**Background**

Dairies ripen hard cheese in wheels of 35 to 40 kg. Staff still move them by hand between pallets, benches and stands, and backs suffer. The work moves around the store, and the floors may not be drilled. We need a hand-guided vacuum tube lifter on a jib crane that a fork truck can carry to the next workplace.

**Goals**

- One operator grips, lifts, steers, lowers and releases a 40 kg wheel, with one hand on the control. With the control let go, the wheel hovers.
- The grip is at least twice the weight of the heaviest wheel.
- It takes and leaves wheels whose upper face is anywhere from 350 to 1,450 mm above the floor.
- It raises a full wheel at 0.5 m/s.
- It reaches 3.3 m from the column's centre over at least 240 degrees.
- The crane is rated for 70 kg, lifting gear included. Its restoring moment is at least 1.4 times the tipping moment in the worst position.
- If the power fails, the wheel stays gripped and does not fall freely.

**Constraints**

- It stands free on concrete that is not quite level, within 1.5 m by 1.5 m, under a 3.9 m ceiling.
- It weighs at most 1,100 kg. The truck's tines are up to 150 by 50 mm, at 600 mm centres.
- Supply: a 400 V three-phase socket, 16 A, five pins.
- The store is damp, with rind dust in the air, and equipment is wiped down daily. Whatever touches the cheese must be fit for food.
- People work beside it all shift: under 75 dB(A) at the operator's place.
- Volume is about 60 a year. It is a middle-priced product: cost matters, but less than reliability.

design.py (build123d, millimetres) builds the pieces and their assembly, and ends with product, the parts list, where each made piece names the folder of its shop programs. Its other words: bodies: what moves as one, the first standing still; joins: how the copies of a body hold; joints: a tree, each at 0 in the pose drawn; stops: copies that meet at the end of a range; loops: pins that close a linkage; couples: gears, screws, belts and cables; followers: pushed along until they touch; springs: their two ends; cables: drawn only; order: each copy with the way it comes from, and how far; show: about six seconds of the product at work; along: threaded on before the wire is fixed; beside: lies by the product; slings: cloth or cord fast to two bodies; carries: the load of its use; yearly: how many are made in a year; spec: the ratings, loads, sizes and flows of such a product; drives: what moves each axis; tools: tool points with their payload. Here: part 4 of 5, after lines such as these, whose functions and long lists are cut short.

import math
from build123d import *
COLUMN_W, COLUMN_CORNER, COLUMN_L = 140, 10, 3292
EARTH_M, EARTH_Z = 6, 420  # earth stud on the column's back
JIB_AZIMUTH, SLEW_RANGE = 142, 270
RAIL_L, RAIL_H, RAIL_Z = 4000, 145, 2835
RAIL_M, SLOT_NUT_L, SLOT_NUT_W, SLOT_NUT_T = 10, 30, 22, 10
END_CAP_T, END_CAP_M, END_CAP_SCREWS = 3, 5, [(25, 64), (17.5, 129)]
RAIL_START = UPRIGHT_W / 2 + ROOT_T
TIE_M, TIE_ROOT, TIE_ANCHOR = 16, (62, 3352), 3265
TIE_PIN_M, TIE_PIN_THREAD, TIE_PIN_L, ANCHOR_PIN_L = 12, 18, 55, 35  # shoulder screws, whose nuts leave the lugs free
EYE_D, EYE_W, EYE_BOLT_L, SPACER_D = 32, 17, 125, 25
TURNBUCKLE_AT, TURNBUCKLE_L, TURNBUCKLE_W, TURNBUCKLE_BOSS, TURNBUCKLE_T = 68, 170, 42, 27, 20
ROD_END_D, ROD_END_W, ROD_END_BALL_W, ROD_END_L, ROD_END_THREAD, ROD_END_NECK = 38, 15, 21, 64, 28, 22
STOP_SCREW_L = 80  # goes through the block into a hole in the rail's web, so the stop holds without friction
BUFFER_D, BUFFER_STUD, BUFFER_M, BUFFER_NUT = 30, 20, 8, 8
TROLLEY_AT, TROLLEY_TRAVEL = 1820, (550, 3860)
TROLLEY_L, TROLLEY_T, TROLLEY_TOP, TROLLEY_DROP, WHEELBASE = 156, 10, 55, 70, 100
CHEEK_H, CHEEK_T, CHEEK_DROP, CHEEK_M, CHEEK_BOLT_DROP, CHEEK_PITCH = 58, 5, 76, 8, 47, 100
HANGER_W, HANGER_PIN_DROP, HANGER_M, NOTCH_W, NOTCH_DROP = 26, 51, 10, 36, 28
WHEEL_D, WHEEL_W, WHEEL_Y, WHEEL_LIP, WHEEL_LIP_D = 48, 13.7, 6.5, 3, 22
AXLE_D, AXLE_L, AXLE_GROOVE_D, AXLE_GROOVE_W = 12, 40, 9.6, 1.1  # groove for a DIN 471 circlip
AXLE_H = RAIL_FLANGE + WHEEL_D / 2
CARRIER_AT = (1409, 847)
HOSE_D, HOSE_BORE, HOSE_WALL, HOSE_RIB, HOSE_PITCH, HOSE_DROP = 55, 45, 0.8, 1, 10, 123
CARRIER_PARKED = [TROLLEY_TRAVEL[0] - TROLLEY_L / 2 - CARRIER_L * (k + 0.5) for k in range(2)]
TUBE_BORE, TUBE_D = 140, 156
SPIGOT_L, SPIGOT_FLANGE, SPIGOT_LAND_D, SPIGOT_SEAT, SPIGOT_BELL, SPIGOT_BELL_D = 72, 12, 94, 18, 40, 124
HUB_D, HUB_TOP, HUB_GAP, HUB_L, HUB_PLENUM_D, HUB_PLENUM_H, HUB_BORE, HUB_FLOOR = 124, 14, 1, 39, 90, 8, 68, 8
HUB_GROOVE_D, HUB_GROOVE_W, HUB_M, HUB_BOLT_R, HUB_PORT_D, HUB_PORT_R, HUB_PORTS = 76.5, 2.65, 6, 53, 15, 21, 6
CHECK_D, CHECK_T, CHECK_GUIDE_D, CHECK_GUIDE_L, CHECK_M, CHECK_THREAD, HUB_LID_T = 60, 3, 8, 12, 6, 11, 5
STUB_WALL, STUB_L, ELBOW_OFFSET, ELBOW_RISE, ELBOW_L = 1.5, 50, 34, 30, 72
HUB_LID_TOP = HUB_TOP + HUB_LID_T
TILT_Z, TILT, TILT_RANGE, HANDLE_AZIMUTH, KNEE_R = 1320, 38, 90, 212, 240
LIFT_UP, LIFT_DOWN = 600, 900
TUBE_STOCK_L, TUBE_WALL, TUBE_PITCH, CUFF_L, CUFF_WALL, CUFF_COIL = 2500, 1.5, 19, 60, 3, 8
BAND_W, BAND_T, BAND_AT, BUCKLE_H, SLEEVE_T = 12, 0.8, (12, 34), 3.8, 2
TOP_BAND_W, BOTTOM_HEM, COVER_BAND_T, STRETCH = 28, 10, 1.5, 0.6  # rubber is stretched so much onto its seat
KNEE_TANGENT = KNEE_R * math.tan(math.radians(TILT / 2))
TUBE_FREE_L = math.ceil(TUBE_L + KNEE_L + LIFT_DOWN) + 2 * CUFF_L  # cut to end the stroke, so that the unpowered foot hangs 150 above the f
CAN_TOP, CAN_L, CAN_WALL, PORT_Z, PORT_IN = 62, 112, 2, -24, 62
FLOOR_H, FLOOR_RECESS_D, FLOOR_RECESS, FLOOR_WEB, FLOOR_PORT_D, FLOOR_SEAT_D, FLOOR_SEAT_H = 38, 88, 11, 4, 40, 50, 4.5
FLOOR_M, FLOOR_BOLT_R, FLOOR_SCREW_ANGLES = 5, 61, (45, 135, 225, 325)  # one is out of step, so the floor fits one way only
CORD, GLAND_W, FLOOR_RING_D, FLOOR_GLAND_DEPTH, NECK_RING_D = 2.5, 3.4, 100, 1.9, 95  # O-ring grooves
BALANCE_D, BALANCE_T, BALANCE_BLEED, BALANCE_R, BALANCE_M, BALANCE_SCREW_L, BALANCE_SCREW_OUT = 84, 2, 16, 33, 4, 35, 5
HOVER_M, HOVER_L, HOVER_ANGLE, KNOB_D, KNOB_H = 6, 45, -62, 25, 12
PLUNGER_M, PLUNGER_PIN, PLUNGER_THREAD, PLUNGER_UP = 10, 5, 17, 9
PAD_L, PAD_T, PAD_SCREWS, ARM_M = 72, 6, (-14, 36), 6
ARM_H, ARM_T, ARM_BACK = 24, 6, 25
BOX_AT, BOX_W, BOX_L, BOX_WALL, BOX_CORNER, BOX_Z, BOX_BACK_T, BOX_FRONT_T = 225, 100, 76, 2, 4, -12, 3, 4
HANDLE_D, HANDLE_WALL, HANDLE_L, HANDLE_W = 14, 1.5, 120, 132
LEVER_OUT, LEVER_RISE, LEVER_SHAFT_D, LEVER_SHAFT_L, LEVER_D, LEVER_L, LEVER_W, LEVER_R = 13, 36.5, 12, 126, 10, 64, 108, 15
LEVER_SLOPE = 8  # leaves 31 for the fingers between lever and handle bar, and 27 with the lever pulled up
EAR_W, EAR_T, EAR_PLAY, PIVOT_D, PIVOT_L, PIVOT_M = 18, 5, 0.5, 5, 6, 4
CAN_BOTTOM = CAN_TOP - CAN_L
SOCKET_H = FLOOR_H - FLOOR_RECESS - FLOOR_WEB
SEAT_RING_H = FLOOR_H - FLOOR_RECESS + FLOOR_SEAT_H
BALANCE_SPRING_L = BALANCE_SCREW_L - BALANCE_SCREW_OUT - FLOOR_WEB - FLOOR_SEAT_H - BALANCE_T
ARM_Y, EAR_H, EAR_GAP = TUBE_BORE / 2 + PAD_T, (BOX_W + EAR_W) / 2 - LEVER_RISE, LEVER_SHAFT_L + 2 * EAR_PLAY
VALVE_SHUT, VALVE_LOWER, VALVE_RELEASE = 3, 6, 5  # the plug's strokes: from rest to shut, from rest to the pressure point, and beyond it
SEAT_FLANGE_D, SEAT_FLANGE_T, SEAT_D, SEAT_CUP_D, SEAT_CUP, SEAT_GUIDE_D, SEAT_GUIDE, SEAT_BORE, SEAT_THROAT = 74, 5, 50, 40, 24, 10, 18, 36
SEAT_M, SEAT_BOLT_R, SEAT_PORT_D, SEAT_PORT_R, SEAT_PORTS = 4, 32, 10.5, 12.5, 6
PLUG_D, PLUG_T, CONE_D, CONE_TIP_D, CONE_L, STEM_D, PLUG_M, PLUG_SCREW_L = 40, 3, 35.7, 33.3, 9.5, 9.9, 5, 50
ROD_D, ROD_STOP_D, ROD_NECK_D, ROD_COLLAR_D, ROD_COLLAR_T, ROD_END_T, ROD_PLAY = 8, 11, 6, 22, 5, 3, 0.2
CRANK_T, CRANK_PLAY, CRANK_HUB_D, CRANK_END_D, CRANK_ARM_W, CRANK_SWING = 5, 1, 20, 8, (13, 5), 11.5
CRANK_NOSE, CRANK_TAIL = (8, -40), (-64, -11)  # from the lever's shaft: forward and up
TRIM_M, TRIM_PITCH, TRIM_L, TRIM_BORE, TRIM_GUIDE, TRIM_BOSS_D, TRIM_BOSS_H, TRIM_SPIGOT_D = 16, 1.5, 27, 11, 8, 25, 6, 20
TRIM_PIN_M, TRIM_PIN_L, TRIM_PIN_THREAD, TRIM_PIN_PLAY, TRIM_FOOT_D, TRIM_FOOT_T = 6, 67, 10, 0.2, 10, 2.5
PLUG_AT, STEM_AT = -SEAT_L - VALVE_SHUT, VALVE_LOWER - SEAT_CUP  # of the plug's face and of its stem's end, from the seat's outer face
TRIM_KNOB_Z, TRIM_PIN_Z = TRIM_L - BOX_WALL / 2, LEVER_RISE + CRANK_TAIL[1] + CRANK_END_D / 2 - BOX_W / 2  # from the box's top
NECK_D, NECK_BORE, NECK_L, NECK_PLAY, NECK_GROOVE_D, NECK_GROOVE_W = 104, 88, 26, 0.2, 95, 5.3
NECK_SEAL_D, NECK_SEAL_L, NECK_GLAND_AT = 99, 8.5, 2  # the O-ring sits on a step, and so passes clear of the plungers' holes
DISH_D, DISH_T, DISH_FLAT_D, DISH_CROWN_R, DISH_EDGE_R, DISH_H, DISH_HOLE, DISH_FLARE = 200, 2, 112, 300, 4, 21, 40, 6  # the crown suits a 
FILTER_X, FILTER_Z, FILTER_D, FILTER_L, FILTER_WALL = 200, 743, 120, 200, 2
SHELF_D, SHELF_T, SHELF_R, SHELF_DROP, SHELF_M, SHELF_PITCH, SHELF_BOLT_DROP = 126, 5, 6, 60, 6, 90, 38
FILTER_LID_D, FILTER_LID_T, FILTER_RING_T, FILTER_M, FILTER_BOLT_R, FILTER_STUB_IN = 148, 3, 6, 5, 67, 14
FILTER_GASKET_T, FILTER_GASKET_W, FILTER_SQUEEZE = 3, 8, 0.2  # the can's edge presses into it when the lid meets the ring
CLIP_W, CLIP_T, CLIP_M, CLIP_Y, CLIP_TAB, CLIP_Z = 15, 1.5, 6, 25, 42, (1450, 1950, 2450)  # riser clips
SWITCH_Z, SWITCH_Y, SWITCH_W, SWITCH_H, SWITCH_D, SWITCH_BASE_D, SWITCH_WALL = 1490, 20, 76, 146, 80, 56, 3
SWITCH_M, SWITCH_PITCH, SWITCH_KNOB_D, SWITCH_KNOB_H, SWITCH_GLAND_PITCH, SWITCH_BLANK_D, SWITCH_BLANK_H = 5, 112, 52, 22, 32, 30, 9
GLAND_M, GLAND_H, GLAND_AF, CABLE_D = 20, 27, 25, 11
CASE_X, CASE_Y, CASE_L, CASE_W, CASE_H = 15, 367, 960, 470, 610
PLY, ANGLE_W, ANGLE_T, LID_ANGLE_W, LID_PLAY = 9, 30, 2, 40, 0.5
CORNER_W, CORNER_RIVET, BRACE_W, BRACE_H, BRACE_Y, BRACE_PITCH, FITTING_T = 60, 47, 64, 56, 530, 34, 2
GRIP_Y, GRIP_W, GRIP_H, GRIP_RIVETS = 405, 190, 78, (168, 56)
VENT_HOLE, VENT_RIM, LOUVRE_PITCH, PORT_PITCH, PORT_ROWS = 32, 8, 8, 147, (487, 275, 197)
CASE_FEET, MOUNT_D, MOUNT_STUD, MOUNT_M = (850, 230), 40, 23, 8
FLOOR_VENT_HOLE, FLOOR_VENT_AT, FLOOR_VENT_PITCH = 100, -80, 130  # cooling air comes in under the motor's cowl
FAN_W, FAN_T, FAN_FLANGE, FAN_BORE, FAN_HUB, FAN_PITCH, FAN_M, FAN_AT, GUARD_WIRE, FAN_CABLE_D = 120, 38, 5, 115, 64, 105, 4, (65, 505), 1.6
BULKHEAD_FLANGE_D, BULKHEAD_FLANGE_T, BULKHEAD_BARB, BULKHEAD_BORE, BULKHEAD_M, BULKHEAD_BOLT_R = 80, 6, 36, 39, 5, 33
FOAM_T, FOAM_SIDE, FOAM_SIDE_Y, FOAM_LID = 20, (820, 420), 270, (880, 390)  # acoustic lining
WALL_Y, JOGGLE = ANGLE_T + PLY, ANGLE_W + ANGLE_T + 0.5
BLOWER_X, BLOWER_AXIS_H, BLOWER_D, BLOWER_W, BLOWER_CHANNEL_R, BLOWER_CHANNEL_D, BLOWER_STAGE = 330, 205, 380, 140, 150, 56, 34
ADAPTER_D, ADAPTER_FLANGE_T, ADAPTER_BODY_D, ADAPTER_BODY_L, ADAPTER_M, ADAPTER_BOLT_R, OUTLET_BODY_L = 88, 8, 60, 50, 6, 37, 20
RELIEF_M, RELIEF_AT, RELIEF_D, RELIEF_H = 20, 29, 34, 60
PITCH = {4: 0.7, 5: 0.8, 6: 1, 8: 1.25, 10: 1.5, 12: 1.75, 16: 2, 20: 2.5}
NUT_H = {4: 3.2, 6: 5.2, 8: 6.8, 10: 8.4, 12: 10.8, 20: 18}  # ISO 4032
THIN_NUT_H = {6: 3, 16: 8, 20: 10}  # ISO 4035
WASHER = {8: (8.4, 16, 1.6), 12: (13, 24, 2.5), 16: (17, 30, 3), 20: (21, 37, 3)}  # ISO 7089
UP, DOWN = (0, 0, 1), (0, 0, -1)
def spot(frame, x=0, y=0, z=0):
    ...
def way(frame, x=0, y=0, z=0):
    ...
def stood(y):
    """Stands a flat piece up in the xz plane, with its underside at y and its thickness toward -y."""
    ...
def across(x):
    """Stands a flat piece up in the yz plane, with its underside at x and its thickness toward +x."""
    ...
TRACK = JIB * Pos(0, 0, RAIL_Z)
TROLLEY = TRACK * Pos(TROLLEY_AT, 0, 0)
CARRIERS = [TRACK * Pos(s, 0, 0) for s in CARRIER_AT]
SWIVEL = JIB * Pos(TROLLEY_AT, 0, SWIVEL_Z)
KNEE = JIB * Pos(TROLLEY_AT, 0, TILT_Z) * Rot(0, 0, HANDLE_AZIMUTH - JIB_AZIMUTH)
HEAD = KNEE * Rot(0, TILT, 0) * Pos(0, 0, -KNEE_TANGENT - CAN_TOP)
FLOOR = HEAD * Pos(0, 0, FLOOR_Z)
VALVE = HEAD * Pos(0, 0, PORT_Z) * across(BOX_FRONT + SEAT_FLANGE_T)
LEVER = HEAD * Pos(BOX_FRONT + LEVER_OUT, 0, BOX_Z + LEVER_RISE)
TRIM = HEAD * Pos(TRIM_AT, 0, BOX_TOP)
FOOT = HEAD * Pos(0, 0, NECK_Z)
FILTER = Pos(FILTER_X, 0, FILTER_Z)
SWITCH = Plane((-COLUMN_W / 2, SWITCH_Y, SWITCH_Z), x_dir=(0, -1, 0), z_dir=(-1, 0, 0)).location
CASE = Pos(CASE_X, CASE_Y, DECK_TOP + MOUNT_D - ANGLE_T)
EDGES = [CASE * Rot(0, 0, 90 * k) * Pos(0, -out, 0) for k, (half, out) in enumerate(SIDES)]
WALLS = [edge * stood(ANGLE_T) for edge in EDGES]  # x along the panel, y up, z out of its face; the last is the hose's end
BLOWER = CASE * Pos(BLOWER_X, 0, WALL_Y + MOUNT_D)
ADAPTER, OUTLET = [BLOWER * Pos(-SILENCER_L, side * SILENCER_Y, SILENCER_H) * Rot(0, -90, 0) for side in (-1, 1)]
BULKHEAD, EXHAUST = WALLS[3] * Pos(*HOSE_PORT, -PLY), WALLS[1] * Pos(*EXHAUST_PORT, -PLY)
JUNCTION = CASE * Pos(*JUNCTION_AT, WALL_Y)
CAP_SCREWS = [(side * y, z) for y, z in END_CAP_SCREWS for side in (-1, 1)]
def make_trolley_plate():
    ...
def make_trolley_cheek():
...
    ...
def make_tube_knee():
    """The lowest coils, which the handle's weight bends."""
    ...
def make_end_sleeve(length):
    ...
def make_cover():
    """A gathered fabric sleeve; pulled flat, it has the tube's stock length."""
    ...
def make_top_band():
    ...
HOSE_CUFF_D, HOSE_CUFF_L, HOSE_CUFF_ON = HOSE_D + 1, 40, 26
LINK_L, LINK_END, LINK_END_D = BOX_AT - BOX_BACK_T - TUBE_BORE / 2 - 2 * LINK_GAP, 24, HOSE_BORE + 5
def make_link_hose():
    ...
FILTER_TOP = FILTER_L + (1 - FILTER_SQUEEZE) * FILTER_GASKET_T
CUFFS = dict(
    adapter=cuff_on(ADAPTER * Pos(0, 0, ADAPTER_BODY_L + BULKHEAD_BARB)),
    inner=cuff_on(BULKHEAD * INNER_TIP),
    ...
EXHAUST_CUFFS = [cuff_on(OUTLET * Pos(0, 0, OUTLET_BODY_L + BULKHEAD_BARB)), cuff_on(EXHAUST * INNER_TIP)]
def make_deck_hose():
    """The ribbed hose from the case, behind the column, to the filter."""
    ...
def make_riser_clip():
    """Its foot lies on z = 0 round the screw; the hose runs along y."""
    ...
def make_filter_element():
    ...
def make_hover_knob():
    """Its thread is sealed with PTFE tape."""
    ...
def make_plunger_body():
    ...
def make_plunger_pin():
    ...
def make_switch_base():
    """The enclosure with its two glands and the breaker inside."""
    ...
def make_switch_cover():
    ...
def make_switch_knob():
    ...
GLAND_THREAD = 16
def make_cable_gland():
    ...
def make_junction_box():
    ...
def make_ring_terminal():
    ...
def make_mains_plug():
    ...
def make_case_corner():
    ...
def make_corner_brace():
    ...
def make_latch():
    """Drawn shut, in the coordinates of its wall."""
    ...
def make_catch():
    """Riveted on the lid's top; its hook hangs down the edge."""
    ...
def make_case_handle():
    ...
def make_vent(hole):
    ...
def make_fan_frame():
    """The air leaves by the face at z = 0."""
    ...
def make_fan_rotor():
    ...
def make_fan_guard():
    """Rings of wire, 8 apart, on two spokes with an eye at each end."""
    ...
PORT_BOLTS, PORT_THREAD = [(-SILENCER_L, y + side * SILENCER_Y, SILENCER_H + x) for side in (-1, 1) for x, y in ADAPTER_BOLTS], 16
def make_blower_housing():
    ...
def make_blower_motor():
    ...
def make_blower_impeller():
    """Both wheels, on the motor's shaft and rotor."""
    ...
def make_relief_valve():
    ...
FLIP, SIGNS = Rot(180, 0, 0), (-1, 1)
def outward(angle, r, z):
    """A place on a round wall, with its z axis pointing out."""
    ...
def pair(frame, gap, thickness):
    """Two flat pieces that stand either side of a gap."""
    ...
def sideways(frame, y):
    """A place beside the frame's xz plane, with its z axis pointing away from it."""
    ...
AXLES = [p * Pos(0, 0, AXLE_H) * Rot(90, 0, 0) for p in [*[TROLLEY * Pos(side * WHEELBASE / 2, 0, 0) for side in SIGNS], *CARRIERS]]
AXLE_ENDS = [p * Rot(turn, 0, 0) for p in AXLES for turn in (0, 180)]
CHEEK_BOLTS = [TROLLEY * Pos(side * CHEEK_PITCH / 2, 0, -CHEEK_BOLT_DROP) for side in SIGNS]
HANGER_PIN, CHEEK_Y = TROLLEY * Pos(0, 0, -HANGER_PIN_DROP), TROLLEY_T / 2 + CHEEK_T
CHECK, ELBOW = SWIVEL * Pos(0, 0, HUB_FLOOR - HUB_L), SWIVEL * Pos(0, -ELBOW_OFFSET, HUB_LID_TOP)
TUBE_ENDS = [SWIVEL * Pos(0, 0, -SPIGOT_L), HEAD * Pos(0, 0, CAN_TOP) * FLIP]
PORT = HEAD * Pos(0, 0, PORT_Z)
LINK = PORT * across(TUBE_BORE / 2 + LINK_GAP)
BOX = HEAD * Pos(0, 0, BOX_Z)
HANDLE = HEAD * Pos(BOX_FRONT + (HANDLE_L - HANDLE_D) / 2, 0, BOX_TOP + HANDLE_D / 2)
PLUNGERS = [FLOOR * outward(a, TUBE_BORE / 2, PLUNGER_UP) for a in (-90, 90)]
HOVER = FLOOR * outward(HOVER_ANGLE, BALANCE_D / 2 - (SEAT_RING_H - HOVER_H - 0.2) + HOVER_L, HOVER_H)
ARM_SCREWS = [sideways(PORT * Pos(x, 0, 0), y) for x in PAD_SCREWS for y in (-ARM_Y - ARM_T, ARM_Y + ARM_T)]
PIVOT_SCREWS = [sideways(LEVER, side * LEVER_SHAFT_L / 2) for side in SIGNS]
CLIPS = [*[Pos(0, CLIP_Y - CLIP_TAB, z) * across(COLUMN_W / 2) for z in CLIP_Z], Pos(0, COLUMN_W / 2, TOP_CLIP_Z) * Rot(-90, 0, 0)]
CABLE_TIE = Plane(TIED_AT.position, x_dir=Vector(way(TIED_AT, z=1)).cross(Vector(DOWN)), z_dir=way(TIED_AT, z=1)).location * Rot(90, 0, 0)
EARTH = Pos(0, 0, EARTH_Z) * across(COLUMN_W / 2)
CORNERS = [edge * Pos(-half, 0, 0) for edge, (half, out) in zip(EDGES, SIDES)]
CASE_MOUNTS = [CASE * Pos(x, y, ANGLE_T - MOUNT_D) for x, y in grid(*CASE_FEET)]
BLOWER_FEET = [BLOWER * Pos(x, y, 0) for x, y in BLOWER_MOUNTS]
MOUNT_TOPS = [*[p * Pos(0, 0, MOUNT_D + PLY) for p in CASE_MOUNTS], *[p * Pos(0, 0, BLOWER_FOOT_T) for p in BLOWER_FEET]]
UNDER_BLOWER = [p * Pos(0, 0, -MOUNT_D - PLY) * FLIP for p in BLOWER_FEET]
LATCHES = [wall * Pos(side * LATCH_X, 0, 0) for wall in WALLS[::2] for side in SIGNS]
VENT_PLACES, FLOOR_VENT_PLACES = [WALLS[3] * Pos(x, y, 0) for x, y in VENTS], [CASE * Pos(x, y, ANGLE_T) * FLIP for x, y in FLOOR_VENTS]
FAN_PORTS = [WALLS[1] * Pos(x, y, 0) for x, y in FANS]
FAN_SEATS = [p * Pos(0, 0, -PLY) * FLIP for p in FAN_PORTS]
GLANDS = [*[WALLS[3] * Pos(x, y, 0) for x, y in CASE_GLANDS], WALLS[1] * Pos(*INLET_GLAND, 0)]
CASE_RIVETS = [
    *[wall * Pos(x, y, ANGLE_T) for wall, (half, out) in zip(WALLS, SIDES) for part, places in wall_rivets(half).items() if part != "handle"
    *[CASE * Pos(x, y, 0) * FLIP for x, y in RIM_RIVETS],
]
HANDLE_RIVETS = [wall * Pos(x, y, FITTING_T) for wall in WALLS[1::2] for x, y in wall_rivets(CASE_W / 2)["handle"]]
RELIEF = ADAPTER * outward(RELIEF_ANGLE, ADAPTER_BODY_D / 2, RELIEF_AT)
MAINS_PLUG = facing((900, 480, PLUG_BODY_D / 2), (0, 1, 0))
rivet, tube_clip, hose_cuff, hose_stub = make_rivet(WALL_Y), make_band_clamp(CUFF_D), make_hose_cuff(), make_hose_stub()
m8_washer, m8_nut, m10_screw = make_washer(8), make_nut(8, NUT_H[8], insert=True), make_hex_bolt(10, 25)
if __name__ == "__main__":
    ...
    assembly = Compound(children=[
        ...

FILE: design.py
        *[TRACK * across(RAIL_START + RAIL_L + END_CAP_T) * Pos(y, z, 0) * make_button_screw(END_CAP_M, 16) for y, z in CAP_SCREWS],  # End cap screw
        TROLLEY * stood(TROLLEY_T / 2) * make_trolley_plate(),  # Trolley plate-1
        *[p * make_trolley_cheek() for p in pair(TROLLEY, TROLLEY_T, CHEEK_T)],  # Trolley cheek
        *[sideways(p, CHEEK_Y) * make_button_screw(CHEEK_M, 30) for p in CHEEK_BOLTS],  # Cheek screw
        *[sideways(p, -CHEEK_Y) * m8_nut for p in CHEEK_BOLTS],  # Cheek nut
        sideways(HANGER_PIN, CHEEK_Y) * make_button_screw(HANGER_M, 35),  # Hanger screw-1
        sideways(HANGER_PIN, -CHEEK_Y) * make_nut(HANGER_M, NUT_H[HANGER_M], insert=True),  # Hanger nut-1
        *[p * stood(TROLLEY_T / 2) * make_hose_carrier() for p in CARRIERS],  # Hose carrier
        *[p * Pos(0, 0, -HOOK_DROP) * make_hook() for p in CARRIERS],  # Hook
        *[p * Pos(0, 0, -HOSE_DROP) * make_hose_strap() for p in CARRIERS],  # Hose strap
        *[p * make_axle() for p in AXLES],  # Axle
        *[p * Pos(0, 0, WHEEL_Y) * make_wheel() for p in AXLE_ENDS],  # Wheel
        *[p * Pos(0, 0, AXLE_SHOULDER) * make_wheel_bearing_inner() for p in AXLE_ENDS],  # Wheel bearing inner
        *[p * Pos(0, 0, AXLE_SHOULDER) * make_wheel_bearing_outer() for p in AXLE_ENDS],  # Wheel bearing outer
        *[p * Pos(0, 0, AXLE_GROOVE_AT) * make_circlip(AXLE_GROOVE_D, 1, 1.8, 3.3, 1) for p in AXLE_ENDS],  # Wheel circlip
        SWIVEL * make_swivel_hub(),  # Swivel hub-1
        CHECK * make_check_disc(),  # Check disc-1
        CHECK * make_shoulder_screw(CHECK_GUIDE_D, CHECK_GUIDE_L, CHECK_M, CHECK_THREAD),  # Check guide-1

        SWIVEL * Pos(0, 0, HUB_TOP) * make_hub_lid(),  # Hub lid-1
        *[SWIVEL * Pos(x, y, HUB_LID_TOP) * make_cap_screw(HUB_M, 16) for x, y in HUB_BOLTS],  # Hub screw
        HANGER_PIN * stood(TROLLEY_T / 2) * make_hanger(),  # Hanger-1
        ELBOW * make_elbow_riser(),  # Elbow riser-1
        ELBOW * Pos(0, -ELBOW_L, ELBOW_RISE) * Rot(-90, 0, 180) * make_elbow_outlet(),  # Elbow outlet-1
        SWIVEL * Pos(0, 0, -SWIVEL_BEARING_AT) * make_swivel_bearing_inner(),  # Swivel bearing inner-1
        SWIVEL * Pos(0, 0, -SWIVEL_BEARING_AT) * make_swivel_bearing_balls(),  # Swivel bearing balls-1
        SWIVEL * Pos(0, 0, -SWIVEL_BEARING_AT) * make_swivel_bearing_outer(),  # Swivel bearing outer-1
        SWIVEL * Pos(0, 0, -HUB_GROOVE_AT) * make_bearing_spacer(),  # Bearing spacer-1
        SWIVEL * Pos(0, 0, -HUB_GROOVE_AT - 2.5) * make_circlip(HUB_GROOVE_D, 2.5, 7.4, 8.6, 4),  # Swivel circlip-1
        SWIVEL * Pos(0, 0, -SEAL_DEPTH) * make_swivel_seal(),  # Swivel seal-1
        SWIVEL * make_tube_spigot(),  # Tube spigot-1
        *[p * make_tube_cuff() for p in TUBE_ENDS],  # Tube cuff
        KNEE * Pos(0, 0, KNEE_TANGENT) * make_lift_tube(),  # Lift tube-1
        KNEE * make_tube_knee(),  # Tube knee-1
        *[p * Pos(0, 0, z) * tube_clip for p in TUBE_ENDS for z in BAND_AT],  # Tube clip
        TUBE_ENDS[0] * make_end_sleeve(SPIGOT_L),  # Top sleeve-1
        TUBE_ENDS[1] * make_end_sleeve(CUFF_L),  # Bottom sleeve-1
        KNEE * make_cover(),  # Cover-1
        SWIVEL * Pos(0, 0, -TOP_BAND_W) * make_top_band(),  # Top band-1
        HEAD * Pos(0, 0, CAN_BOTTOM) * make_head_can(),  # Head can-1
        FLOOR * Pos(0, 0, FLOOR_H) * make_can_flange(),  # Can flange-1
        FLOOR * make_head_floor(),  # Head floor-1
        FLOOR * Pos(0, 0, FLOOR_H - FLOOR_GLAND_DEPTH / 2) * make_o_ring(FLOOR_RING_D),  # Floor ring-1
        *[FLOOR * Pos(x, y, 0) * FLIP * make_button_screw(FLOOR_M, 45) for x, y in FLOOR_BOLTS],  # Floor screw
        FLOOR * Pos(0, 0, SEAT_RING_H) * make_balancing_plate(),  # Balancing plate-1
        *[FLOOR * Pos(x, y, SEAT_RING_H + BALANCE_T) * make_balance_spring() for x, y in BALANCE_BOLTS],  # Balance spring
        *[FLOOR * Pos(x, y, SEAT_RING_H + BALANCE_T + BALANCE_SPRING_L) * make_cap_screw(BALANCE_M, BALANCE_SCREW_L) for x, y in BALANCE_BOLTS],  # Balance screw
        *[FLOOR * Pos(x, y, z) * make_nut(BALANCE_M, NUT_H[BALANCE_M]) for z in (WEB_TOP, SOCKET_H - NUT_H[BALANCE_M]) for x, y in BALANCE_BOLTS],  # Balance nut
        HOVER * make_hover_knob(),  # Hover knob-1
        FLOOR * outward(HOVER_ANGLE, TUBE_BORE / 2, HOVER_H) * make_nut(HOVER_M, THIN_NUT_H[HOVER_M]),  # Hover nut-1
        *[p * make_plunger_body() for p in PLUNGERS],  # Plunger body
        *[p * make_plunger_pin() for p in PLUNGERS],  # Plunger pin
        *[p * make_arm_pad() for p in pair(PORT, TUBE_BORE, PAD_T)],  # Arm pad
        *[p * make_handle_arm() for p in pair(PORT, 2 * ARM_Y, ARM_T)],  # Handle arm
        *[p * make_button_screw(ARM_M, ARM_T + PAD_T) for p in ARM_SCREWS],  # Arm screw
        *[p * hose_stub for p in (PORT * across(PORT_IN), PORT * across(BOX_AT + 2 - STUB_L), FILTER * Pos(0, 0, FILTER_STUB_IN - STUB_L), FILTER * Pos(0, 0, FILTER_TOP - 2))],  # Hose stub
        LINK * make_link_hose(),  # Link hose-1
        *[LINK * Pos(0, 0, z) * make_hose_clip(LINK_END_D) for z in ((LINK_END - BAND_W) / 2, LINK_L - (LINK_END + BAND_W) / 2)],  # Link clip
        BOX * across(BOX_AT - BOX_BACK_T) * make_box_back(),  # Box back-1
        BOX * across(BOX_AT) * make_valve_box(),  # Valve box-1
        BOX * across(BOX_AT + BOX_L) * make_box_front(),  # Box front-1
        PORT * across(BOX_AT) * make_valve_chamber(),  # Valve chamber-1
        TRIM * make_trim_boss(),  # Trim boss-1
        TRIM * Pos(0, 0, TRIM_BOSS_H) * make_nut(TRIM_M, THIN_NUT_H[TRIM_M]),  # Trim nut-1
        TRIM * Pos(0, 0, TRIM_KNOB_Z) * make_trim_knob(),  # Trim knob-1
        TRIM * Pos(0, 0, TRIM_PIN_Z) * make_trim_pin(),  # Trim pin-1
        TRIM * Pos(0, 0, TRIM_PIN_Z + TRIM_FOOT_T) * make_trim_spring(),  # Trim spring-1
        TRIM * Pos(0, 0, TRIM_KNOB_Z + KNOB_H) * make_nut(TRIM_PIN_M, NUT_H[TRIM_PIN_M], insert=True),  # Trim pin nut-1
        *[HANDLE * Rot(0, 0, turn) * Pos(0, -HANDLE_W / 2, 0) * Rot(0, 90, 0) * make_handle_side() for turn in (0, 180)],  # Handle side
        *[HANDLE * Rot(0, 0, turn) * Pos(0, -HANDLE_L / 2, 0) * Rot(0, 90, 0) * make_handle_bar() for turn in (-90, 90)],  # Handle bar
        *[p * make_lever_ear() for p in pair(LEVER, EAR_GAP, EAR_T)],  # Lever ear
        VALVE * make_valve_seat(),  # Valve seat-1
        *[VALVE * Pos(x, y, 0) * make_cap_screw(SEAT_M, 10) for x, y in SEAT_BOLTS],  # Seat screw
        VALVE * Pos(0, 0, VALVE_SPRING_AT) * make_valve_spring(),  # Valve spring-1
        VALVE * Pos(0, 0, STEM_AT) * make_washer(ROD_D),  # Valve washer-1
        VALVE * make_valve_rod(),  # Valve rod-1
        VALVE * make_valve_plug(),  # Valve plug-1
        VALVE * Pos(0, 0, PLUG_BACK) * FLIP * make_cap_screw(PLUG_M, PLUG_SCREW_L),  # Plug screw-1
        LEVER * Rot(90, 0, 0) * make_lever_shaft(),  # Lever shaft-1
        LEVER * Rot(0, LEVER_SLOPE, 0) * Pos(LEVER_SHAFT_D / 2, 0, 0) * make_lever(),  # Lever-1
        LEVER * stood(CRANK_T / 2) * make_bell_crank(),  # Bell crank-1
        *[p * make_shoulder_screw(PIVOT_D, PIVOT_L, PIVOT_M, 2 * PIVOT_M) for p in PIVOT_SCREWS],  # Lever screw
        FOOT * make_foot_neck(),  # Foot neck-1
        FOOT * Pos(0, 0, NECK_L - NECK_GLAND_AT - GLAND_W / 2) * make_o_ring(NECK_RING_D),  # Neck ring-1
        FOOT * FLIP * make_foot_dish(),  # Foot dish-1
        FOOT * FLIP * Pos(0, 0, DISH_H) * make_foot_lip(),  # Foot lip-1
        FILTER * make_filter_shelf(),  # Filter shelf-1
        FILTER * make_filter_can(),  # Filter can-1
        FILTER * Pos(0, 0, FILTER_TOP - FILTER_RING_T) * make_filter_ring(),  # Filter ring-1
        FILTER * make_filter_element(),  # Filter element-1
        FILTER * Pos(0, 0, FILTER_TOP - FILTER_GASKET_T) * make_filter_gasket(),  # Filter gasket-1
        FILTER * Pos(0, 0, FILTER_TOP) * make_filter_lid(),  # Filter lid-1
        *[FILTER * Pos(x, y, FILTER_TOP + FILTER_LID_T) * make_cap_screw(FILTER_M, 10) for x, y in FILTER_BOLTS],  # Filter screw
        *[Pos(0, side * SHELF_PITCH / 2, FILTER_Z - SHELF_BOLT_DROP) * across(COLUMN_W / 2 + SHELF_T) * make_button_screw(SHELF_M, 12) for side in SIGNS],  # Shelf screw
        *[p * make_riser_clip() for p in CLIPS],  # Riser clip
        *[p * Pos(0, 0, 2 * CLIP_T) * make_button_screw(CLIP_M, 10) for p in CLIPS],  # Clip screw
        EARTH * make_ring_terminal(),  # Earth terminal-1
        EARTH * Pos(0, 0, 0.8) * make_button_screw(EARTH_M, 10),  # Earth screw-1
        SWITCH * make_switch_base(),  # Switch base-1
        SWITCH * Pos(0, 0, SWITCH_BASE_D) * make_switch_cover(),  # Switch cover-1
        SWITCH * Pos(0, 0, SWITCH_D + 4) * make_switch_knob(),  # Switch knob-1
        *[SWITCH * Pos(0, side * SWITCH_PITCH / 2, SWITCH_WALL) * make_button_screw(SWITCH_M, 10) for side in SIGNS],  # Switch screw
        CASE * Pos(0, 0, ANGLE_T) * make_floor_panel(),  # Floor panel-1
        *[wall * Pos(0, 0, -PLY) * make_side_panel() for wall in WALLS[::2]],  # Side panel
        WALLS[1] * Pos(0, 0, -PLY) * make_far_end_panel(),  # Far end panel-1
        WALLS[3] * Pos(0, 0, -PLY) * make_hose_end_panel(),  # Hose end panel-1
        *[wall * Pos(0, FOAM_SIDE_Y, -PLY - FOAM_T) * make_side_lining() for wall in WALLS[::2]],  # Side lining
        *[p * make_corner_post() for p in CORNERS],  # Corner post
        *[p * make_long_sill() for p in EDGES[::2]],  # Long sill
        *[p * make_short_sill() for p in EDGES[1::2]],  # Short sill
        *[p * make_case_corner() for p in CORNERS],  # Case corner
        *[p * Pos(0, 0, BRACE_Y) * make_corner_brace() for p in CORNERS],  # Corner brace
        *[p * make_latch() for p in LATCHES],  # Latch
        *[wall * Pos(0, GRIP_Y, 0) * make_case_handle() for wall in WALLS[1::2]],  # Case handle
        *[p * rivet for p in CASE_RIVETS],  # Case rivet
        *[p * rivet for p in HANDLE_RIVETS],  # Handle rivet
        *[JUNCTION * Pos(x, y, FITTING_T) * rivet for x, y in JUNCTION_LUGS],  # Junction rivet
        *[p * make_vent(VENT_HOLE) for p in VENT_PLACES],  # Vent
        *[p * make_vent(FLOOR_VENT_HOLE) for p in FLOOR_VENT_PLACES],  # Floor vent
        *[p * make_fan_frame() for p in FAN_SEATS],  # Fan frame
        *[p * make_fan_rotor() for p in FAN_SEATS],  # Fan rotor
        *[p * make_fan_guard() for p in FAN_PORTS + [seat * Pos(0, 0, FAN_T) for seat in FAN_SEATS]],  # Fan guard
        *[p * Pos(x, y, GUARD_WIRE) * make_cap_screw(FAN_M, 60) for p in FAN_PORTS for x, y in FAN_BOLTS],  # Fan screw
        *[p * Pos(x, y, FAN_T + GUARD_WIRE) * make_nut(FAN_M, NUT_H[FAN_M], insert=True) for p in FAN_SEATS for x, y in FAN_BOLTS],  # Fan nut
        *[p * make_cable_gland() for p in GLANDS],  # Cable gland
        *[p * Pos(0, 0, -PLY) * FLIP * make_nut(GLAND_M, 5, flats=GLAND_AF + 1) for p in GLANDS],  # Gland nut
        CASE * Pos(0, 0, CASE_H - WALL_Y) * make_lid_panel(),  # Lid panel-1
        CASE * Pos(0, 0, CASE_H - WALL_Y - FOAM_T) * make_lid_lining(),  # Lid lining-1
        *[p * Pos(0, -LID_PLAY, CASE_H) * Rot(0, 180, 0) * make_long_lid_edge() for p in EDGES[::2]],  # Long lid edge
        *[p * Pos(0, -LID_PLAY, CASE_H) * Rot(0, 180, 0) * make_short_lid_edge() for p in EDGES[1::2]],  # Short lid edge
        *[CASE * Pos(x, y, CASE_H) * rivet for x, y in RIM_RIVETS],  # Lid rivet
        *[p * make_catch() for p in LATCHES],  # Catch
        *[CASE * Pos(x, y, CASE_H + FITTING_T) * make_rivet(WALL_Y + FITTING_T) for x, y in CATCH_RIVETS],  # Catch rivet
        *[p * make_rubber_mount() for p in CASE_MOUNTS + [foot * Pos(0, 0, -MOUNT_D) for foot in BLOWER_FEET]],  # Rubber mount
        *[p * m8_washer for p in MOUNT_TOPS + UNDER_BLOWER],  # Mount washer
        *[p * Pos(0, 0, WASHER[MOUNT_M][2]) * m8_nut for p in MOUNT_TOPS + UNDER_BLOWER],  # Mount nut
        BLOWER * make_blower_housing(),  # Blower housing-1
        BLOWER * make_blower_motor(),  # Blower motor-1
        BLOWER * make_blower_impeller(),  # Blower impeller-1
        ADAPTER * make_inlet_adapter(),  # Inlet adapter-1
        OUTLET * make_outlet_adapter(),  # Outlet adapter-1
        *[p * Pos(x, y, ADAPTER_FLANGE_T) * make_cap_screw(ADAPTER_M, 20) for p in (ADAPTER, OUTLET) for x, y in ADAPTER_BOLTS],  # Adapter screw
        RELIEF * make_relief_valve(),  # Relief valve-1
        *[p * make_bulkhead() for p in (BULKHEAD, EXHAUST)],  # Bulkhead
        *[p * Pos(x, y, PLY) * make_button_screw(BULKHEAD_M, 16) for p in (BULKHEAD, EXHAUST) for x, y in BULKHEAD_BOLTS],  # Bulkhead screw
        JUNCTION * make_junction_box(),  # Junction box-1
        *[p * hose_cuff for p in CUFFS.values()],  # Hose cuff
        *[p * hose_cuff for p in EXHAUST_CUFFS],  # Exhaust cuff
        *[p * Pos(0, 0, (HOSE_CUFF_ON - BAND_W) / 2) * make_hose_clip(HOSE_CUFF_D) for p in [*CUFFS.values(), *EXHAUST_CUFFS]],  # Hose clip
        make_deck_hose(),  # Deck hose-1
        CABLE_TIE * make_cable_tie(),  # Cable tie-1
        MAINS_PLUG * make_mains_plug(),  # Mains plug-1
    ])


# ================================================================ product
def copies(name, count, first=1):
    return [f"{name}-{first + k}" for k in range(count)]


def one(*names):
    return [f"{name}-1" for name in names]


def made(material, finish, *names):
    return {name: {"folder": name.lower().replace(" ", "_"), "material": material, "finish": finish} for name in names}


def standard(size, *names):
    stainless = {"material": "stainless steel 304", "finish": "stainless steel"} if size.startswith("ISO") else {}
    return {name: {"bought": size, **stainless} for name in names}


def bought(name, material, finish, grams, **more):
    return {"bought": name, "material": material, "finish": finish, "grams": grams, **more}


def thread(male, d, pitch, start, end):
    return {"male": male, "d": d, "pitch": pitch, "from": list(start), "to": list(end)}


def screwed(male, d, pitch, z0, z1):
    return thread(male, d, pitch, (0, 0, z0), (0, 0, z1))


def worm_clip(grams):
    return bought("worm drive hose clip DIN 3017 40-60, band 12", "stainless steel 304", "stainless steel", grams, flexible=True)


def tie_pin(length, grams):
    return bought(f"stainless shoulder screw 16 x {length}, M12", "stainless steel 304", "stainless steel", grams, threads=[screwed(True, TIE_PIN_M, PITCH[TIE_PIN_M], 0, -TIE_PIN_THREAD)])


LIFT_TUBE = f"vacuum lift tube {TUBE_BORE} x {TUBE_FREE_L}, cut from {TUBE_STOCK_L}, a bellows actuator"
BLOWER_UNIT = "two-stage side channel blower, motor 400 V 3.3 kW with thermal switch, 87 m3/h, -50 kPa"
SWITCH_UNIT = "motor protection switch 400 V 6.3-10 A with undervoltage release, in an IP55 enclosure, lockable"
SWIVEL_UNIT = "stainless deep groove ball bearing 61816-2RS, 80 x 100 x 10, with food-grade grease"
PLUNGER_UNIT = "index plunger M10x1, pin 5, travel 5, with rest position"
FAN_UNIT = "mains axial fan 120 x 120 x 38 with shaded-pole motor, 230 V 20 W, 160 m3/h"
HOSE_FINISH = "#5a6878 plastic"

PIECES = {
    **made("mild steel S235", "galvanised steel", "Deck", "Fork guide"),
    **made("stainless steel 304", "stainless steel", "Foot screw", "Foot disc", "Foot plate", "Column", "Column cap", "Gusset", "Bracket plate", "Bracket back", "Bracket cheek", "Bracket strap",
           "Upright", "Pivot pin", "Root plate", "Root key", "Root shim", "Root nut", "Tongue", "Tie lug", "Slot nut", "Anchor plate", "Anchor peg", "Anchor lug", "Tie rod", "Tie spacer", "Stop plate", "Trolley plate", "Trolley cheek", "Axle",
           "Swivel hub", "Bearing spacer", "Hub lid", "Hanger", "Elbow riser", "Elbow outlet", "Head can", "Can flange", "Balancing plate", "Arm pad", "Handle arm", "Hose stub", "Box back",
           "Valve box", "Valve chamber", "Box front", "Handle side", "Handle bar", "Lever ear", "Valve plug", "Lever shaft", "Lever", "Bell crank", "Trim pin", "Foot neck", "Foot dish",
           "Filter shelf", "Filter can", "Filter ring", "Filter lid"),
    "Trim boss": {**made("stainless steel 304", "stainless steel", "Trim boss")["Trim boss"], "threads": [screwed(False, TRIM_M, TRIM_PITCH, -BOX_WALL, TRIM_BOSS_H)]},
    "Trim knob": {**made("acetal (POM)", "black plastic", "Trim knob")["Trim knob"], "threads": [screwed(True, TRIM_M, TRIM_PITCH, -2 * TRIM_PITCH, -TRIM_L)]},
    **made("stainless spring steel 301", "stainless steel", "Balance spring", "Valve spring", "Trim spring"),
    **made("phosphor bronze", "bronze", "Valve rod"),
    **made("aluminium 6063-T6", "#e4e2de paint", "Rail"),
    **made("aluminium 6063-T6", "aluminium", "Corner post", "Long sill", "Short sill", "Long lid edge", "Short lid edge"),
    **made("aluminium 6061-T6", "aluminium", "Stop block", "Tube spigot", "Bulkhead", "Inlet adapter", "Outlet adapter"),
    **made("aluminium 5052-H32", "#2e2b28 paint", "End cap"),
    **made("acetal (POM)", "white plastic", "Wheel", "Check disc", "Head floor", "Valve seat"),
    **made("acetal (POM)", "black plastic", "Hose carrier"),
    **made("rubber EPDM", "black rubber", "Filter gasket"),
    **made("silicone", "#f0f0ec plastic", "Foot lip"),
    **made("plywood", "black paint", "Floor panel", "Side panel", "Far end panel", "Hose end panel", "Lid panel"),
    **made("foam", "dark grey foam", "Side lining", "Lid lining"),
    **standard("ISO4035 M20", "Foot nut"), **standard("ISO4035 M16", "Tie nut"), **standard("ISO4035 M16x1.5", "Trim nut"), **standard("ISO4035 M6", "Hover nut"),
    **standard("ISO7040 M6", "Trim pin nut"), **standard("ISO4032 M4", "Balance nut"), **standard("ISO10511 M4", "Fan nut"),
    **standard("ISO7040 M20", "Pivot nut"), **standard("ISO7040 M12", "Tie lock nut"), **standard("ISO7040 M10", "Hanger nut"), **standard("ISO7040 M8", "Cheek nut", "Mount nut"),
    **standard("ISO7089 M20", "Pivot washer"), **standard("ISO7089 M16", "Column washer"), **standard("ISO7089 M12", "Tie washer"), **standard("ISO7089 M8", "Mount washer", "Valve washer"),
    **standard("ISO4762 M16x55", "Column screw"), **standard("ISO4762 M5x50", "Plug screw"), **standard("ISO4762 M4x60", "Fan screw"),
    **standard("ISO4762 M6x20", "Adapter screw"), **standard("ISO4762 M6x16", "Hub screw"), **standard("ISO4762 M5x10", "Filter screw"), **standard("ISO4762 M4x35", "Balance screw"),
    **standard("ISO4762 M4x10", "Seat screw"), **standard("ISO4017 M12x170", "Bracket bolt"), **standard(f"ISO4017 M{RAIL_M}x{STOP_SCREW_L}", "Stop screw"),
    **standard("ISO4017 M10x25", "Lower root screw", "Anchor screw"), **standard("ISO4017 M10x20", "Upper root screw"), **standard("ISO7380 M10x35", "Hanger screw"),
    **standard("ISO7380 M8x30", "Cheek screw"), **standard("ISO7380 M6x12", "Arm screw", "Shelf screw"), **standard("ISO7380 M6x10", "Clip screw", "Earth screw"),
    **standard("ISO7380 M5x16", "End cap screw", "Bulkhead screw"), **standard("ISO7380 M5x45", "Floor screw"), **standard("ISO7380 M5x10", "Switch screw"),
    **standard("BEARING 6000", "Wheel bearing inner", "Wheel bearing outer"), **standard("ORING 100x2.5", "Floor ring"), **standard("ORING 95x2.5", "Neck ring"), **standard("ORING 25x1.8", "Slew ring"),
    "Bracket pin": bought("slotted spring pin ISO 8752 10 x 24, heavy duty", "stainless spring steel 301", "stainless steel", 9),
    "Tie bolt": tie_pin(TIE_PIN_L, 138), "Anchor bolt": tie_pin(ANCHOR_PIN_L, 106),
    "Slew bush": bought("bronze-backed flanged composite bush 25 x 28 x 11.5, flange 35", "bronze strip with sintered bronze and PTFE lining", "bronze", 17),
    "Slew seal": bought("V-ring seal type A for a 36 mm shaft, nbr", "rubber NBR", "black rubber", 3),
    "Slew pad": bought("clear polyurethane corner guard 25 x 25 x 4, 60 long", "TPU", "clear", 14),
    "Buffer": bought("rubber buffer mount 30 x 30 M8, stud 20 mm and tapped hole", "rubber NR", "black rubber", 53, threads=[screwed(True, BUFFER_M, PITCH[BUFFER_M], 0, -BUFFER_STUD)]),
    "Rubber mount": bought("rubber buffer mount 40 x 40 M8, two studs 23 mm", "rubber NR", "black rubber", 107,
                           threads=[screwed(True, MOUNT_M, PITCH[MOUNT_M], 0, -MOUNT_STUD), screwed(True, MOUNT_M, PITCH[MOUNT_M], MOUNT_D, MOUNT_D + MOUNT_STUD)]),
    "Eye bolt": bought("eye bolt DIN 444 M16 x 125, left-hand", "stainless steel 304", "stainless steel", 250, threads=[thread(True, TIE_M, PITCH[TIE_M], (EYE_D, 0, 0), (EYE_BOLT_L, 0, 0))]),
    "Turnbuckle": bought("turnbuckle body DIN 1480 M16", "stainless steel 304", "stainless steel", 480,
                         threads=[thread(False, TIE_M, PITCH[TIE_M], (x, 0, 0), (x + TURNBUCKLE_BOSS, 0, 0)) for x in (0, TURNBUCKLE_L - TURNBUCKLE_BOSS)]),
    "Rod end": bought("stainless rod end, inside thread M16, bore 16", "stainless steel 304", "stainless steel", 200, threads=[screwed(False, TIE_M, PITCH[TIE_M], -ROD_END_L, ROD_END_THREAD - ROD_END_L)]),
    "Hook": bought("wire spring clip 3 x 55, yellow zinc", "spring steel", "brass", 8, flexible=True),
    "Hose strap": bought("hook-and-loop hose strap 8 x 220", "fabric", "black fabric", 3),
    "Wheel circlip": bought("stainless shaft circlip DIN 471 10 x 1, groove 9.6 x 1.1", "stainless spring steel 1.4122", "stainless steel", 0.4, flexible=True),
    "Swivel circlip": bought("stainless shaft circlip DIN 471 80 x 2.5, groove 76.5 x 2.65", "stainless spring steel 1.4122", "stainless steel", 28, flexible=True),
    "Swivel bearing inner": bought(SWIVEL_UNIT, "bearing steel", "ground steel", 62),
    "Swivel bearing outer": bought(SWIVEL_UNIT, "bearing steel", "ground steel", 70),
    "Swivel bearing balls": bought(SWIVEL_UNIT, "steel balls in a brass cage", "brass", 19),
    "Swivel seal": bought("rotary shaft seal 90 x 110 x 12, type A, nbr", "rubber NBR", "black rubber", 80),
    "Tube cuff": bought(LIFT_TUBE, "rubber CR", "black rubber", 150),
    "Lift tube": bought(LIFT_TUBE, "fabric", "black fabric", 3900),
    "Tube knee": bought(LIFT_TUBE, "rubber CR", "black rubber", 200),
    "Tube clip": bought("banding clamp 146, band 12, with a flat buckle", "stainless steel 304", "stainless steel", 40, flexible=True),
    "Link clip": worm_clip(24), "Hose clip": worm_clip(25),
    "Cable tie": bought("cable tie 4.8 x 300, nylon, 220 N", "PA6", "black plastic", 2, flexible=True),
    "Top sleeve": bought("lift tube end sleeve 156 x 72", "rubber EPDM", "black rubber", 85),
    "Bottom sleeve": bought("lift tube end sleeve 156 x 60", "rubber EPDM", "black rubber", 70),

    "Cover": bought("lift tube cover for bore 140, 2500 long", "fabric", "#b5151d fabric", 500),
    "Top band": bought("hook-and-loop strap 28 x 600", "fabric", "black fabric", 18),
    "Hover knob": bought("knurled knob screw M6 x 45, cone point", "stainless steel with a PA6 knob", "black plastic", 16, threads=[screwed(True, HOVER_M, PITCH[HOVER_M], 0, HOVER_M / 2 - HOVER_L)]),
    "Plunger body": bought(PLUNGER_UNIT, "stainless steel 303", "stainless steel", 10, threads=[screwed(True, PLUNGER_M, 1, -1, -PLUNGER_THREAD)]),
    "Plunger pin": bought(PLUNGER_UNIT, "steel pin with a PA6 knob", "black plastic", 10),
    "Lever screw": bought("hardened stainless shoulder screw 5 x 6, M4", "stainless steel 420", "stainless steel", 3.5, threads=[screwed(True, PIVOT_M, PITCH[PIVOT_M], 0, -2 * PIVOT_M)]),
    "Check guide": bought("stainless shoulder screw 8 x 12, M6", "stainless steel 303", "stainless steel", 12, threads=[screwed(True, CHECK_M, PITCH[CHECK_M], 0, -CHECK_THREAD)]),
    "Link hose": bought("polyurethane suction hose, bore 45, food grade", "TPU", "#e8e6e0 plastic", 90, flexible=True),
    "Deck hose": bought("PVC spiral suction hose, 55 outside", "PVC", HOSE_FINISH, 480, flexible=True),
    "Hose cuff": bought("screw-on hose cuff, bore 45", "TPE", HOSE_FINISH, 38),
    "Exhaust cuff": bought("end cuff of a silicone hot air hose, bore 45, 250 C", "silicone", "#a8432c plastic", 40),
    "Riser clip": bought("P-clip 56, band 15", "stainless steel 304", "stainless steel", 40, flexible=True),
    "Filter element": bought("pleated filter element 92 x 160, 5 micron", "paper with polyurethane ends", "white paper", 230),
    "Earth terminal": bought("ring terminal 6.4 for 2.5 mm2", "copper", "tin", 1.5),
    "Switch base": bought(SWITCH_UNIT, "PC", "#cfd0cc plastic", 520),
    "Switch cover": bought(SWITCH_UNIT, "PC", "#cfd0cc plastic", 70),
    "Switch knob": bought(SWITCH_UNIT, "PA6", "black plastic", 30),
    "Case corner": bought("flight case corner 60", "steel DC01", "zinc steel", 150),
    "Corner brace": bought("flight case corner brace 64 x 56", "steel DC01", "zinc steel", 110),
    "Latch": bought("draw latch with wire bail, 20 wide", "steel DC01", "zinc steel", 45),
    "Catch": bought("draw latch catch plate, 14 wide", "steel DC01", "zinc steel", 14),
    "Case handle": bought("sprung flight case handle 190 x 78", "steel DC01", "zinc steel", 420),
    **{name: bought("blind rivet 4.8 x 16, dome, aluminium, grip 10 to 12", "aluminium AlMg3.5", "aluminium", 1.2, set=True) for name in ("Case rivet", "Handle rivet", "Junction rivet", "Lid rivet")},
    "Catch rivet": bought("blind rivet 4.8 x 20, dome, aluminium, grip 12 to 15", "aluminium AlMg3.5", "aluminium", 1.3, set=True),
    "Vent": bought("push-in louvred vent 32", "PA6", "black plastic", 6),
    "Floor vent": bought("push-in louvred vent 100", "PA6", "black plastic", 28),
    "Fan frame": bought(FAN_UNIT, "die-cast aluminium", "black paint", 341),
    "Fan rotor": bought(FAN_UNIT, "steel hub with PA6 blades", "dark grey plastic", 209),
    "Fan guard": bought("wire finger guard 120, holes at 105", "stainless steel 304", "stainless steel", 40),
    "Cable gland": bought("brass cable gland M20 x 1.5, nickel plated, long thread, IP68", "brass", "nickel", 52, threads=[screwed(True, GLAND_M, 1.5, 0, -GLAND_THREAD)]),
    "Gland nut": bought("gland lock nut M20 x 1.5", "brass", "nickel", 11, threads=[screwed(False, GLAND_M, 1.5, 0, 5)]),
    "Blower housing": bought(BLOWER_UNIT, "aluminium A380", "grey paint", 17000,
                             threads=[thread(False, ADAPTER_M, PITCH[ADAPTER_M], (x, y, z), (x + PORT_THREAD, y, z)) for x, y, z in PORT_BOLTS]),
    "Blower motor": bought(BLOWER_UNIT, "aluminium, steel and copper", "grey paint", 16000),
    "Blower impeller": bought(BLOWER_UNIT, "aluminium and steel", "aluminium", 9000),
    "Relief valve": bought("vacuum relief valve M20 x 1.5, set to -40 kPa", "aluminium", "aluminium", 130, threads=[screwed(True, RELIEF_M, 1.5, 0, -9)]),
    "Junction box": bought("junction box 100 x 100 IP55 with grommets, cable clamps, terminals 400 V 16 A and a 1 A fuse", "PC", "#cfd0cc plastic", 260),
    "Mains plug": bought("plug IEC 60309 400 V 16 A, five pins, with phase inverter", "PA6", "#c0281e plastic", 220),
}

WHEELS = range(1, len(AXLE_ENDS) + 1)
WHEEL_ON = ["trolley"] * 4 + ["carrier 1"] * 2 + ["carrier 2"] * 2


def running_gear(body):
    """The axles that a trolley carries, with what is fixed on them."""
    return [name for n in WHEELS if WHEEL_ON[n - 1] == body for name in (f"Wheel bearing inner-{n}", f"Wheel circlip-{n}", *[f"Axle-{n // 2}"] * (n % 2 == 0))]


BODIES = {
    "frame": [],
    "jib": [*one("Upright", "Root plate", "Root key", "Root shim", "Root nut", "Rail", "Lower root screw", "Upper root screw", "Anchor plate", "Anchor peg", "Eye bolt", "Turnbuckle", "Tie rod", "Rod end", "Tie bolt", "Anchor bolt", "End cap"),
            *[c for name in ("Pivot pin", "Slew seal", "Pivot washer", "Pivot nut", "Tongue", "Tie lug", "Anchor lug", "Anchor screw", "Tie nut", "Tie spacer", "Tie washer", "Tie lock nut",
                             "Stop block", "Stop plate", "Stop screw", "Buffer") for c in copies(name, 2)], *copies("Slot nut", 3), *copies("End cap screw", 4)],
    "trolley": [*one("Trolley plate", "Hanger screw", "Hanger nut", "Hanger", "Hub lid", "Bearing spacer", "Elbow riser", "Elbow outlet", "Swivel hub", "Check guide",
                     "Swivel bearing inner", "Swivel circlip"), *copies("Trolley cheek", 2), *copies("Cheek screw", 2), *copies("Cheek nut", 2), *copies("Hub screw", 4),
                "Hose cuff-6", "Hose clip-6", *running_gear("trolley")],
    **{f"carrier {n}": [f"Hose carrier-{n}", f"Hook-{n}", f"Hose strap-{n}", *running_gear(f"carrier {n}")] for n in (1, 2)},
    **{f"wheel {n}": [f"Wheel-{n}", f"Wheel bearing outer-{n}"] for n in WHEELS},
    "check valve": one("Check disc"),
    "swivel": [*one("Tube spigot", "Swivel bearing outer", "Swivel bearing balls", "Swivel seal", "Tube cuff", "Lift tube", "Top sleeve", "Cover", "Top band"), *copies("Tube clip", 2)],
    "tube end": one("Tube knee"),
    "head": [*one("Head can", "Can flange", "Head floor", "Floor ring", "Balancing plate", "Hover knob", "Hover nut", "Link hose", "Box back", "Valve box", "Valve chamber", "Box front", "Valve seat",
                  "Trim boss", "Trim nut", "Trim knob", "Bottom sleeve"), "Tube cuff-2", *copies("Tube clip", 2, 3),
             *[c for name in ("Plunger body", "Plunger pin", "Arm pad", "Handle arm", "Hose stub", "Link clip", "Lever ear", "Handle side", "Handle bar") for c in copies(name, 2)],
             *[c for name in ("Balance spring", "Balance screw") for c in copies(name, 3)], *copies("Balance nut", 6), *[c for name in ("Floor screw", "Arm screw", "Seat screw") for c in copies(name, 4)]],
    "foot": one("Foot neck", "Neck ring", "Foot dish", "Foot lip"),
    "lever": [*one("Lever shaft", "Lever", "Bell crank"), *copies("Lever screw", 2)],
    "valve": one("Valve rod", "Valve plug", "Plug screw"),
    "pressure point": one("Valve washer", "Valve spring"),
    "trim pin": one("Trim pin", "Trim pin nut", "Trim spring"),
    **{f"fan {n}": [f"Fan rotor-{n}"] for n in (1, 2)},
    "impeller": one("Blower impeller"),
    "switch": one("Switch knob"),
}


def joined(how, to, *others):
    return [[other, to, how] for other in others]


JOINS = [
    *joined("weld", "Deck-1", *copies("Fork guide", 2)),
    *joined("weld", "Column-1", "Foot plate-1", "Column cap-1", *copies("Gusset", 4)), *joined("weld", "Foot plate-1", *copies("Gusset", 4)),
    *[join for n in (1, 2) for join in (
        *joined("weld", f"Bracket plate-{n}", f"Bracket back-{n}", *copies("Bracket cheek", 2, 2 * n - 1)), *joined("weld", f"Bracket back-{n}", *copies("Bracket cheek", 2, 2 * n - 1)),
        [f"Slew bush-{n}", f"Bracket plate-{n}", "press"], [f"Slew ring-{n}", f"Bracket plate-{n}", "press"], [f"Slew seal-{n}", f"Pivot pin-{n}", "press"], [f"Hook-{n}", f"Hose carrier-{n}", "clamp"], [f"Hose strap-{n}", f"Hook-{n}", "tie"],
        [f"Slew pad-{n}", "Column-1", "glue"], [f"Side lining-{n}", f"Side panel-{n}", "glue"],
        [f"Link clip-{n}", "Link hose-1", "clamp"], ["Link hose-1", f"Hose stub-{n}", "press"], [f"Tube cuff-{n}", ("Tube spigot-1", "Head can-1")[n - 1], "press"])],
    *joined("weld", "Upright-1", "Root plate-1", *copies("Pivot pin", 2), *copies("Tie lug", 2)), *joined("weld", "Root plate-1", "Root key-1", *copies("Tongue", 2)),
    *[join for n in range(1, 5) for join in ([f"Bracket pin-{n}", f"Bracket back-{(n + 1) // 2}", "press"], [f"Bracket pin-{n}", "Column-1", "press"])],
    *joined("weld", "Anchor plate-1", "Anchor peg-1", *copies("Anchor lug", 2)),
    *joined("press", "Trolley plate-1", *copies("Axle", 2)), ["Axle-3", "Hose carrier-1", "press"], ["Axle-4", "Hose carrier-2", "press"],
    *[join for n in WHEELS for join in ([f"Wheel bearing outer-{n}", f"Wheel-{n}", "press"], [f"Wheel bearing inner-{n}", f"Axle-{(n + 1) // 2}", "press"], [f"Wheel circlip-{n}", f"Axle-{(n + 1) // 2}", "snap"])],
    *joined("weld", "Hub lid-1", *one("Hanger", "Elbow riser")), ["Elbow outlet-1", "Elbow riser-1", "weld"],
    ["Swivel bearing inner-1", "Swivel hub-1", "press"], ["Swivel circlip-1", "Swivel hub-1", "snap"], *joined("press", "Tube spigot-1", *one("Swivel bearing outer", "Swivel seal", "Top sleeve")),
    *[[f"Tube clip-{n}", f"Tube cuff-{(n + 1) // 2}", "clamp"] for n in range(1, 5)], ["Bottom sleeve-1", "Tube cuff-2", "press"],
    *joined("glue", "Lift tube-1", *one("Tube cuff", "Tube knee")), ["Tube knee-1", "Tube cuff-2", "glue"], *joined("press", "Cover-1", *one("Top sleeve", "Bottom sleeve")), ["Top band-1", "Cover-1", "tie"],
    *joined("weld", "Head can-1", "Can flange-1", "Hose stub-1", *copies("Arm pad", 2)),
    *joined("weld", "Box back-1", "Hose stub-2", "Valve chamber-1", "Valve box-1", *copies("Handle arm", 2)), *joined("weld", "Valve box-1", *one("Box front", "Trim boss", "Handle bar")),
    *[join for n in (1, 2) for join in joined("weld", f"Handle side-{n}", f"Lever ear-{n}", *copies("Handle bar", 2))],
    *joined("weld", "Box front-1", "Valve chamber-1", *copies("Lever ear", 2), *copies("Handle arm", 2)), *joined("weld", "Lever shaft-1", *one("Lever", "Bell crank")),
    ["Foot dish-1", "Foot neck-1", "weld"], ["Foot lip-1", "Foot dish-1", "snap"],
    *joined("weld", "Filter shelf-1", "Filter can-1", "Hose stub-3"), ["Filter ring-1", "Filter can-1", "weld"], ["Hose stub-4", "Filter lid-1", "weld"], ["Filter element-1", "Hose stub-3", "press"],
    ["Filter gasket-1", "Filter lid-1", "glue"],
    ["Lid lining-1", "Lid panel-1", "glue"], *joined("press", "Hose end panel-1", *copies("Vent", len(VENTS))), *joined("press", "Floor panel-1", *copies("Floor vent", len(FLOOR_VENTS))),
    *[[f"Latch-{n}", f"Catch-{n}", "snap"] for n in range(1, 5)],
    *[join for n in (1, 2) for join in joined("stake", f"Case handle-{n}", *copies("Handle rivet", 4, 4 * n - 3))], *joined("stake", "Junction box-1", *copies("Junction rivet", 2)),
    *[join for n, spigot in enumerate(("Inlet adapter-1", "Bulkhead-1", "Bulkhead-1", "Hose stub-3", "Hose stub-4", "Elbow outlet-1"), 1)
      for join in ([f"Hose cuff-{n}", spigot, "press"], [f"Hose clip-{n}", f"Hose cuff-{n}", "clamp"])],
    *[join for n, spigot in enumerate(("Outlet adapter-1", "Bulkhead-2"), 1) for join in ([f"Exhaust cuff-{n}", spigot, "press"], [f"Hose clip-{len(CUFFS) + n}", f"Exhaust cuff-{n}", "clamp"])],
    *joined("glue", "Deck hose-1", "Hose cuff-3", "Hose cuff-4"), ["Cable tie-1", "Deck hose-1", "tie"],
]


def joint(name, kind, on, moves, frame, axis, limits=None, **more):
    return {"name": name, "type": kind, "on": on, "moves": moves, "at": spot(frame), "axis": way(frame, *axis), **({"range": limits} if limits else {}), **more}


def lever_angle(stroke):
    """How far the lever is pushed down when the plug has opened by that stroke from its rest."""
    reach = math.hypot(*CRANK_NOSE)
    return round(math.degrees(math.asin(CRANK_NOSE[0] / reach) - math.asin((CRANK_NOSE[0] - stroke) / reach)), 2)


SLEW = [180 - JIB_AZIMUTH + side * SLEW_RANGE / 2 for side in SIGNS]
TRAVEL = [s - TROLLEY_AT for s in TROLLEY_TRAVEL]
TOWED = [(at - parked) / -TRAVEL[0] for at, parked in zip(CARRIER_AT, CARRIER_PARKED)]
VALVE_OPEN = VALVE_LOWER + VALVE_RELEASE
LIFTING, LOWERING, RELEASING = [lever_angle(stroke) for stroke in (-VALVE_SHUT, VALVE_LOWER, VALVE_OPEN)]
TRIM_LIFT = round(spot(Rot(0, RELEASING, 0), CRANK_TAIL[0], 0, CRANK_TAIL[1])[2] - CRANK_TAIL[1], 1)
CHECK_LIFT = CHECK_GUIDE_L - CHECK_T
JOINTS = [
    joint("slew", "hinge", "frame", "jib", TRACK, UP, SLEW),
    joint("trolley", "slide", "jib", "trolley", TROLLEY * Pos(0, 0, AXLE_H), (1, 0, 0), TRAVEL),
    *[joint(f"carrier {n}", "slide", "jib", f"carrier {n}", p * Pos(0, 0, AXLE_H), (1, 0, 0), [round(s * ratio, 1) for s in TRAVEL]) for n, (p, ratio) in enumerate(zip(CARRIERS, TOWED), 1)],
    *[joint(f"wheel {n}", "hinge", body, f"wheel {n}", p * Pos(0, 0, AXLE_SHOULDER), UP) for n, (body, p) in enumerate(zip(WHEEL_ON, AXLE_ENDS), 1)],
    joint("check valve", "slide", "trolley", "check valve", CHECK, UP, [0, CHECK_LIFT], holds_by="load"),
    joint("swivel", "hinge", "trolley", "swivel", SWIVEL * Pos(0, 0, -SPIGOT_SEAT), UP),
    joint("lift", "slide", "swivel", "tube end", KNEE * Pos(0, 0, KNEE_TANGENT), DOWN, [-LIFT_UP, LIFT_DOWN]),
    joint("tilt", "hinge", "tube end", "head", KNEE, (0, 1, 0), [-TILT, TILT_RANGE - TILT], flexes="Tube knee-1", holds_by="hand"),
    joint("foot", "hinge", "head", "foot", FOOT, UP),
    joint("lever", "hinge", "head", "lever", LEVER, (0, 1, 0), [LIFTING, RELEASING], holds_by="hand"),
    joint("valve", "slide", "head", "valve", VALVE * Pos(0, 0, -SEAT_CUP - SEAT_GUIDE / 2), DOWN, [-VALVE_SHUT, VALVE_OPEN]),
    joint("pressure point", "slide", "valve", "pressure point", VALVE * Pos(0, 0, STEM_AT), UP, [0, VALVE_RELEASE]),
    joint("trim pin", "slide", "head", "trim pin", TRIM * Pos(0, 0, TRIM_KNOB_Z + KNOB_H - TRIM_GUIDE / 2), UP, [0, TRIM_LIFT]),
    joint("impeller", "hinge", "frame", "impeller", BLOWER * Pos(0, 0, BLOWER_AXIS_H), (1, 0, 0)),
    *[joint(f"fan {n}", "hinge", "frame", f"fan {n}", p * Pos(0, 0, FAN_FLANGE), UP) for n, p in enumerate(FAN_SEATS, 1)],
    joint("switch", "hinge", "frame", "switch", SWITCH * Pos(0, 0, SWITCH_D), UP, [0, 90], holds_by=one("Switch knob", "Switch cover")),
]


def run(body, frame, *points):
    """A cable's way through those points of a frame, heading at each from the one before to the one after."""
    places = [(frame * Pos(p)).position for p in points]
    return [[body, [round(v, 1) for v in p], [round(v, 3) for v in (places[min(k + 1, len(places) - 1)] - places[max(k - 1, 0)]).normalized()]] for k, p in enumerate(places)]


def through(body, frame, z=0, sense=1):
    """A cable's way along a frame's z axis."""
    return [body, spot(frame, z=z), way(frame, z=sense)]


def between(before, body, frame, points, after):
    """The inner points of a cable's way between two fixed places."""
    ends = [tuple((frame.inverse() * Pos(*end[1])).position) for end in (before, after)]
    return run(body, frame, ends[0], *points, ends[1])[1:-1]


def cable(d, finish, *stages):
    """Fixed places, and between them (body, frame, points) where the cable runs free."""
    places = []
    for k, stage in enumerate(stages):
        places += between(stages[k - 1], *stage, stages[k + 1]) if isinstance(stage, tuple) else [stage]
    return {"d": d, "finish": finish, "through": places}


WORLD = Pos(0, 0, 0)
OVER_CARRIER = [through(f"carrier {n}", p * Pos(0, 0, -HOSE_DROP) * Rot(90, 0, 0)) for n, p in enumerate(CARRIERS, 1)]
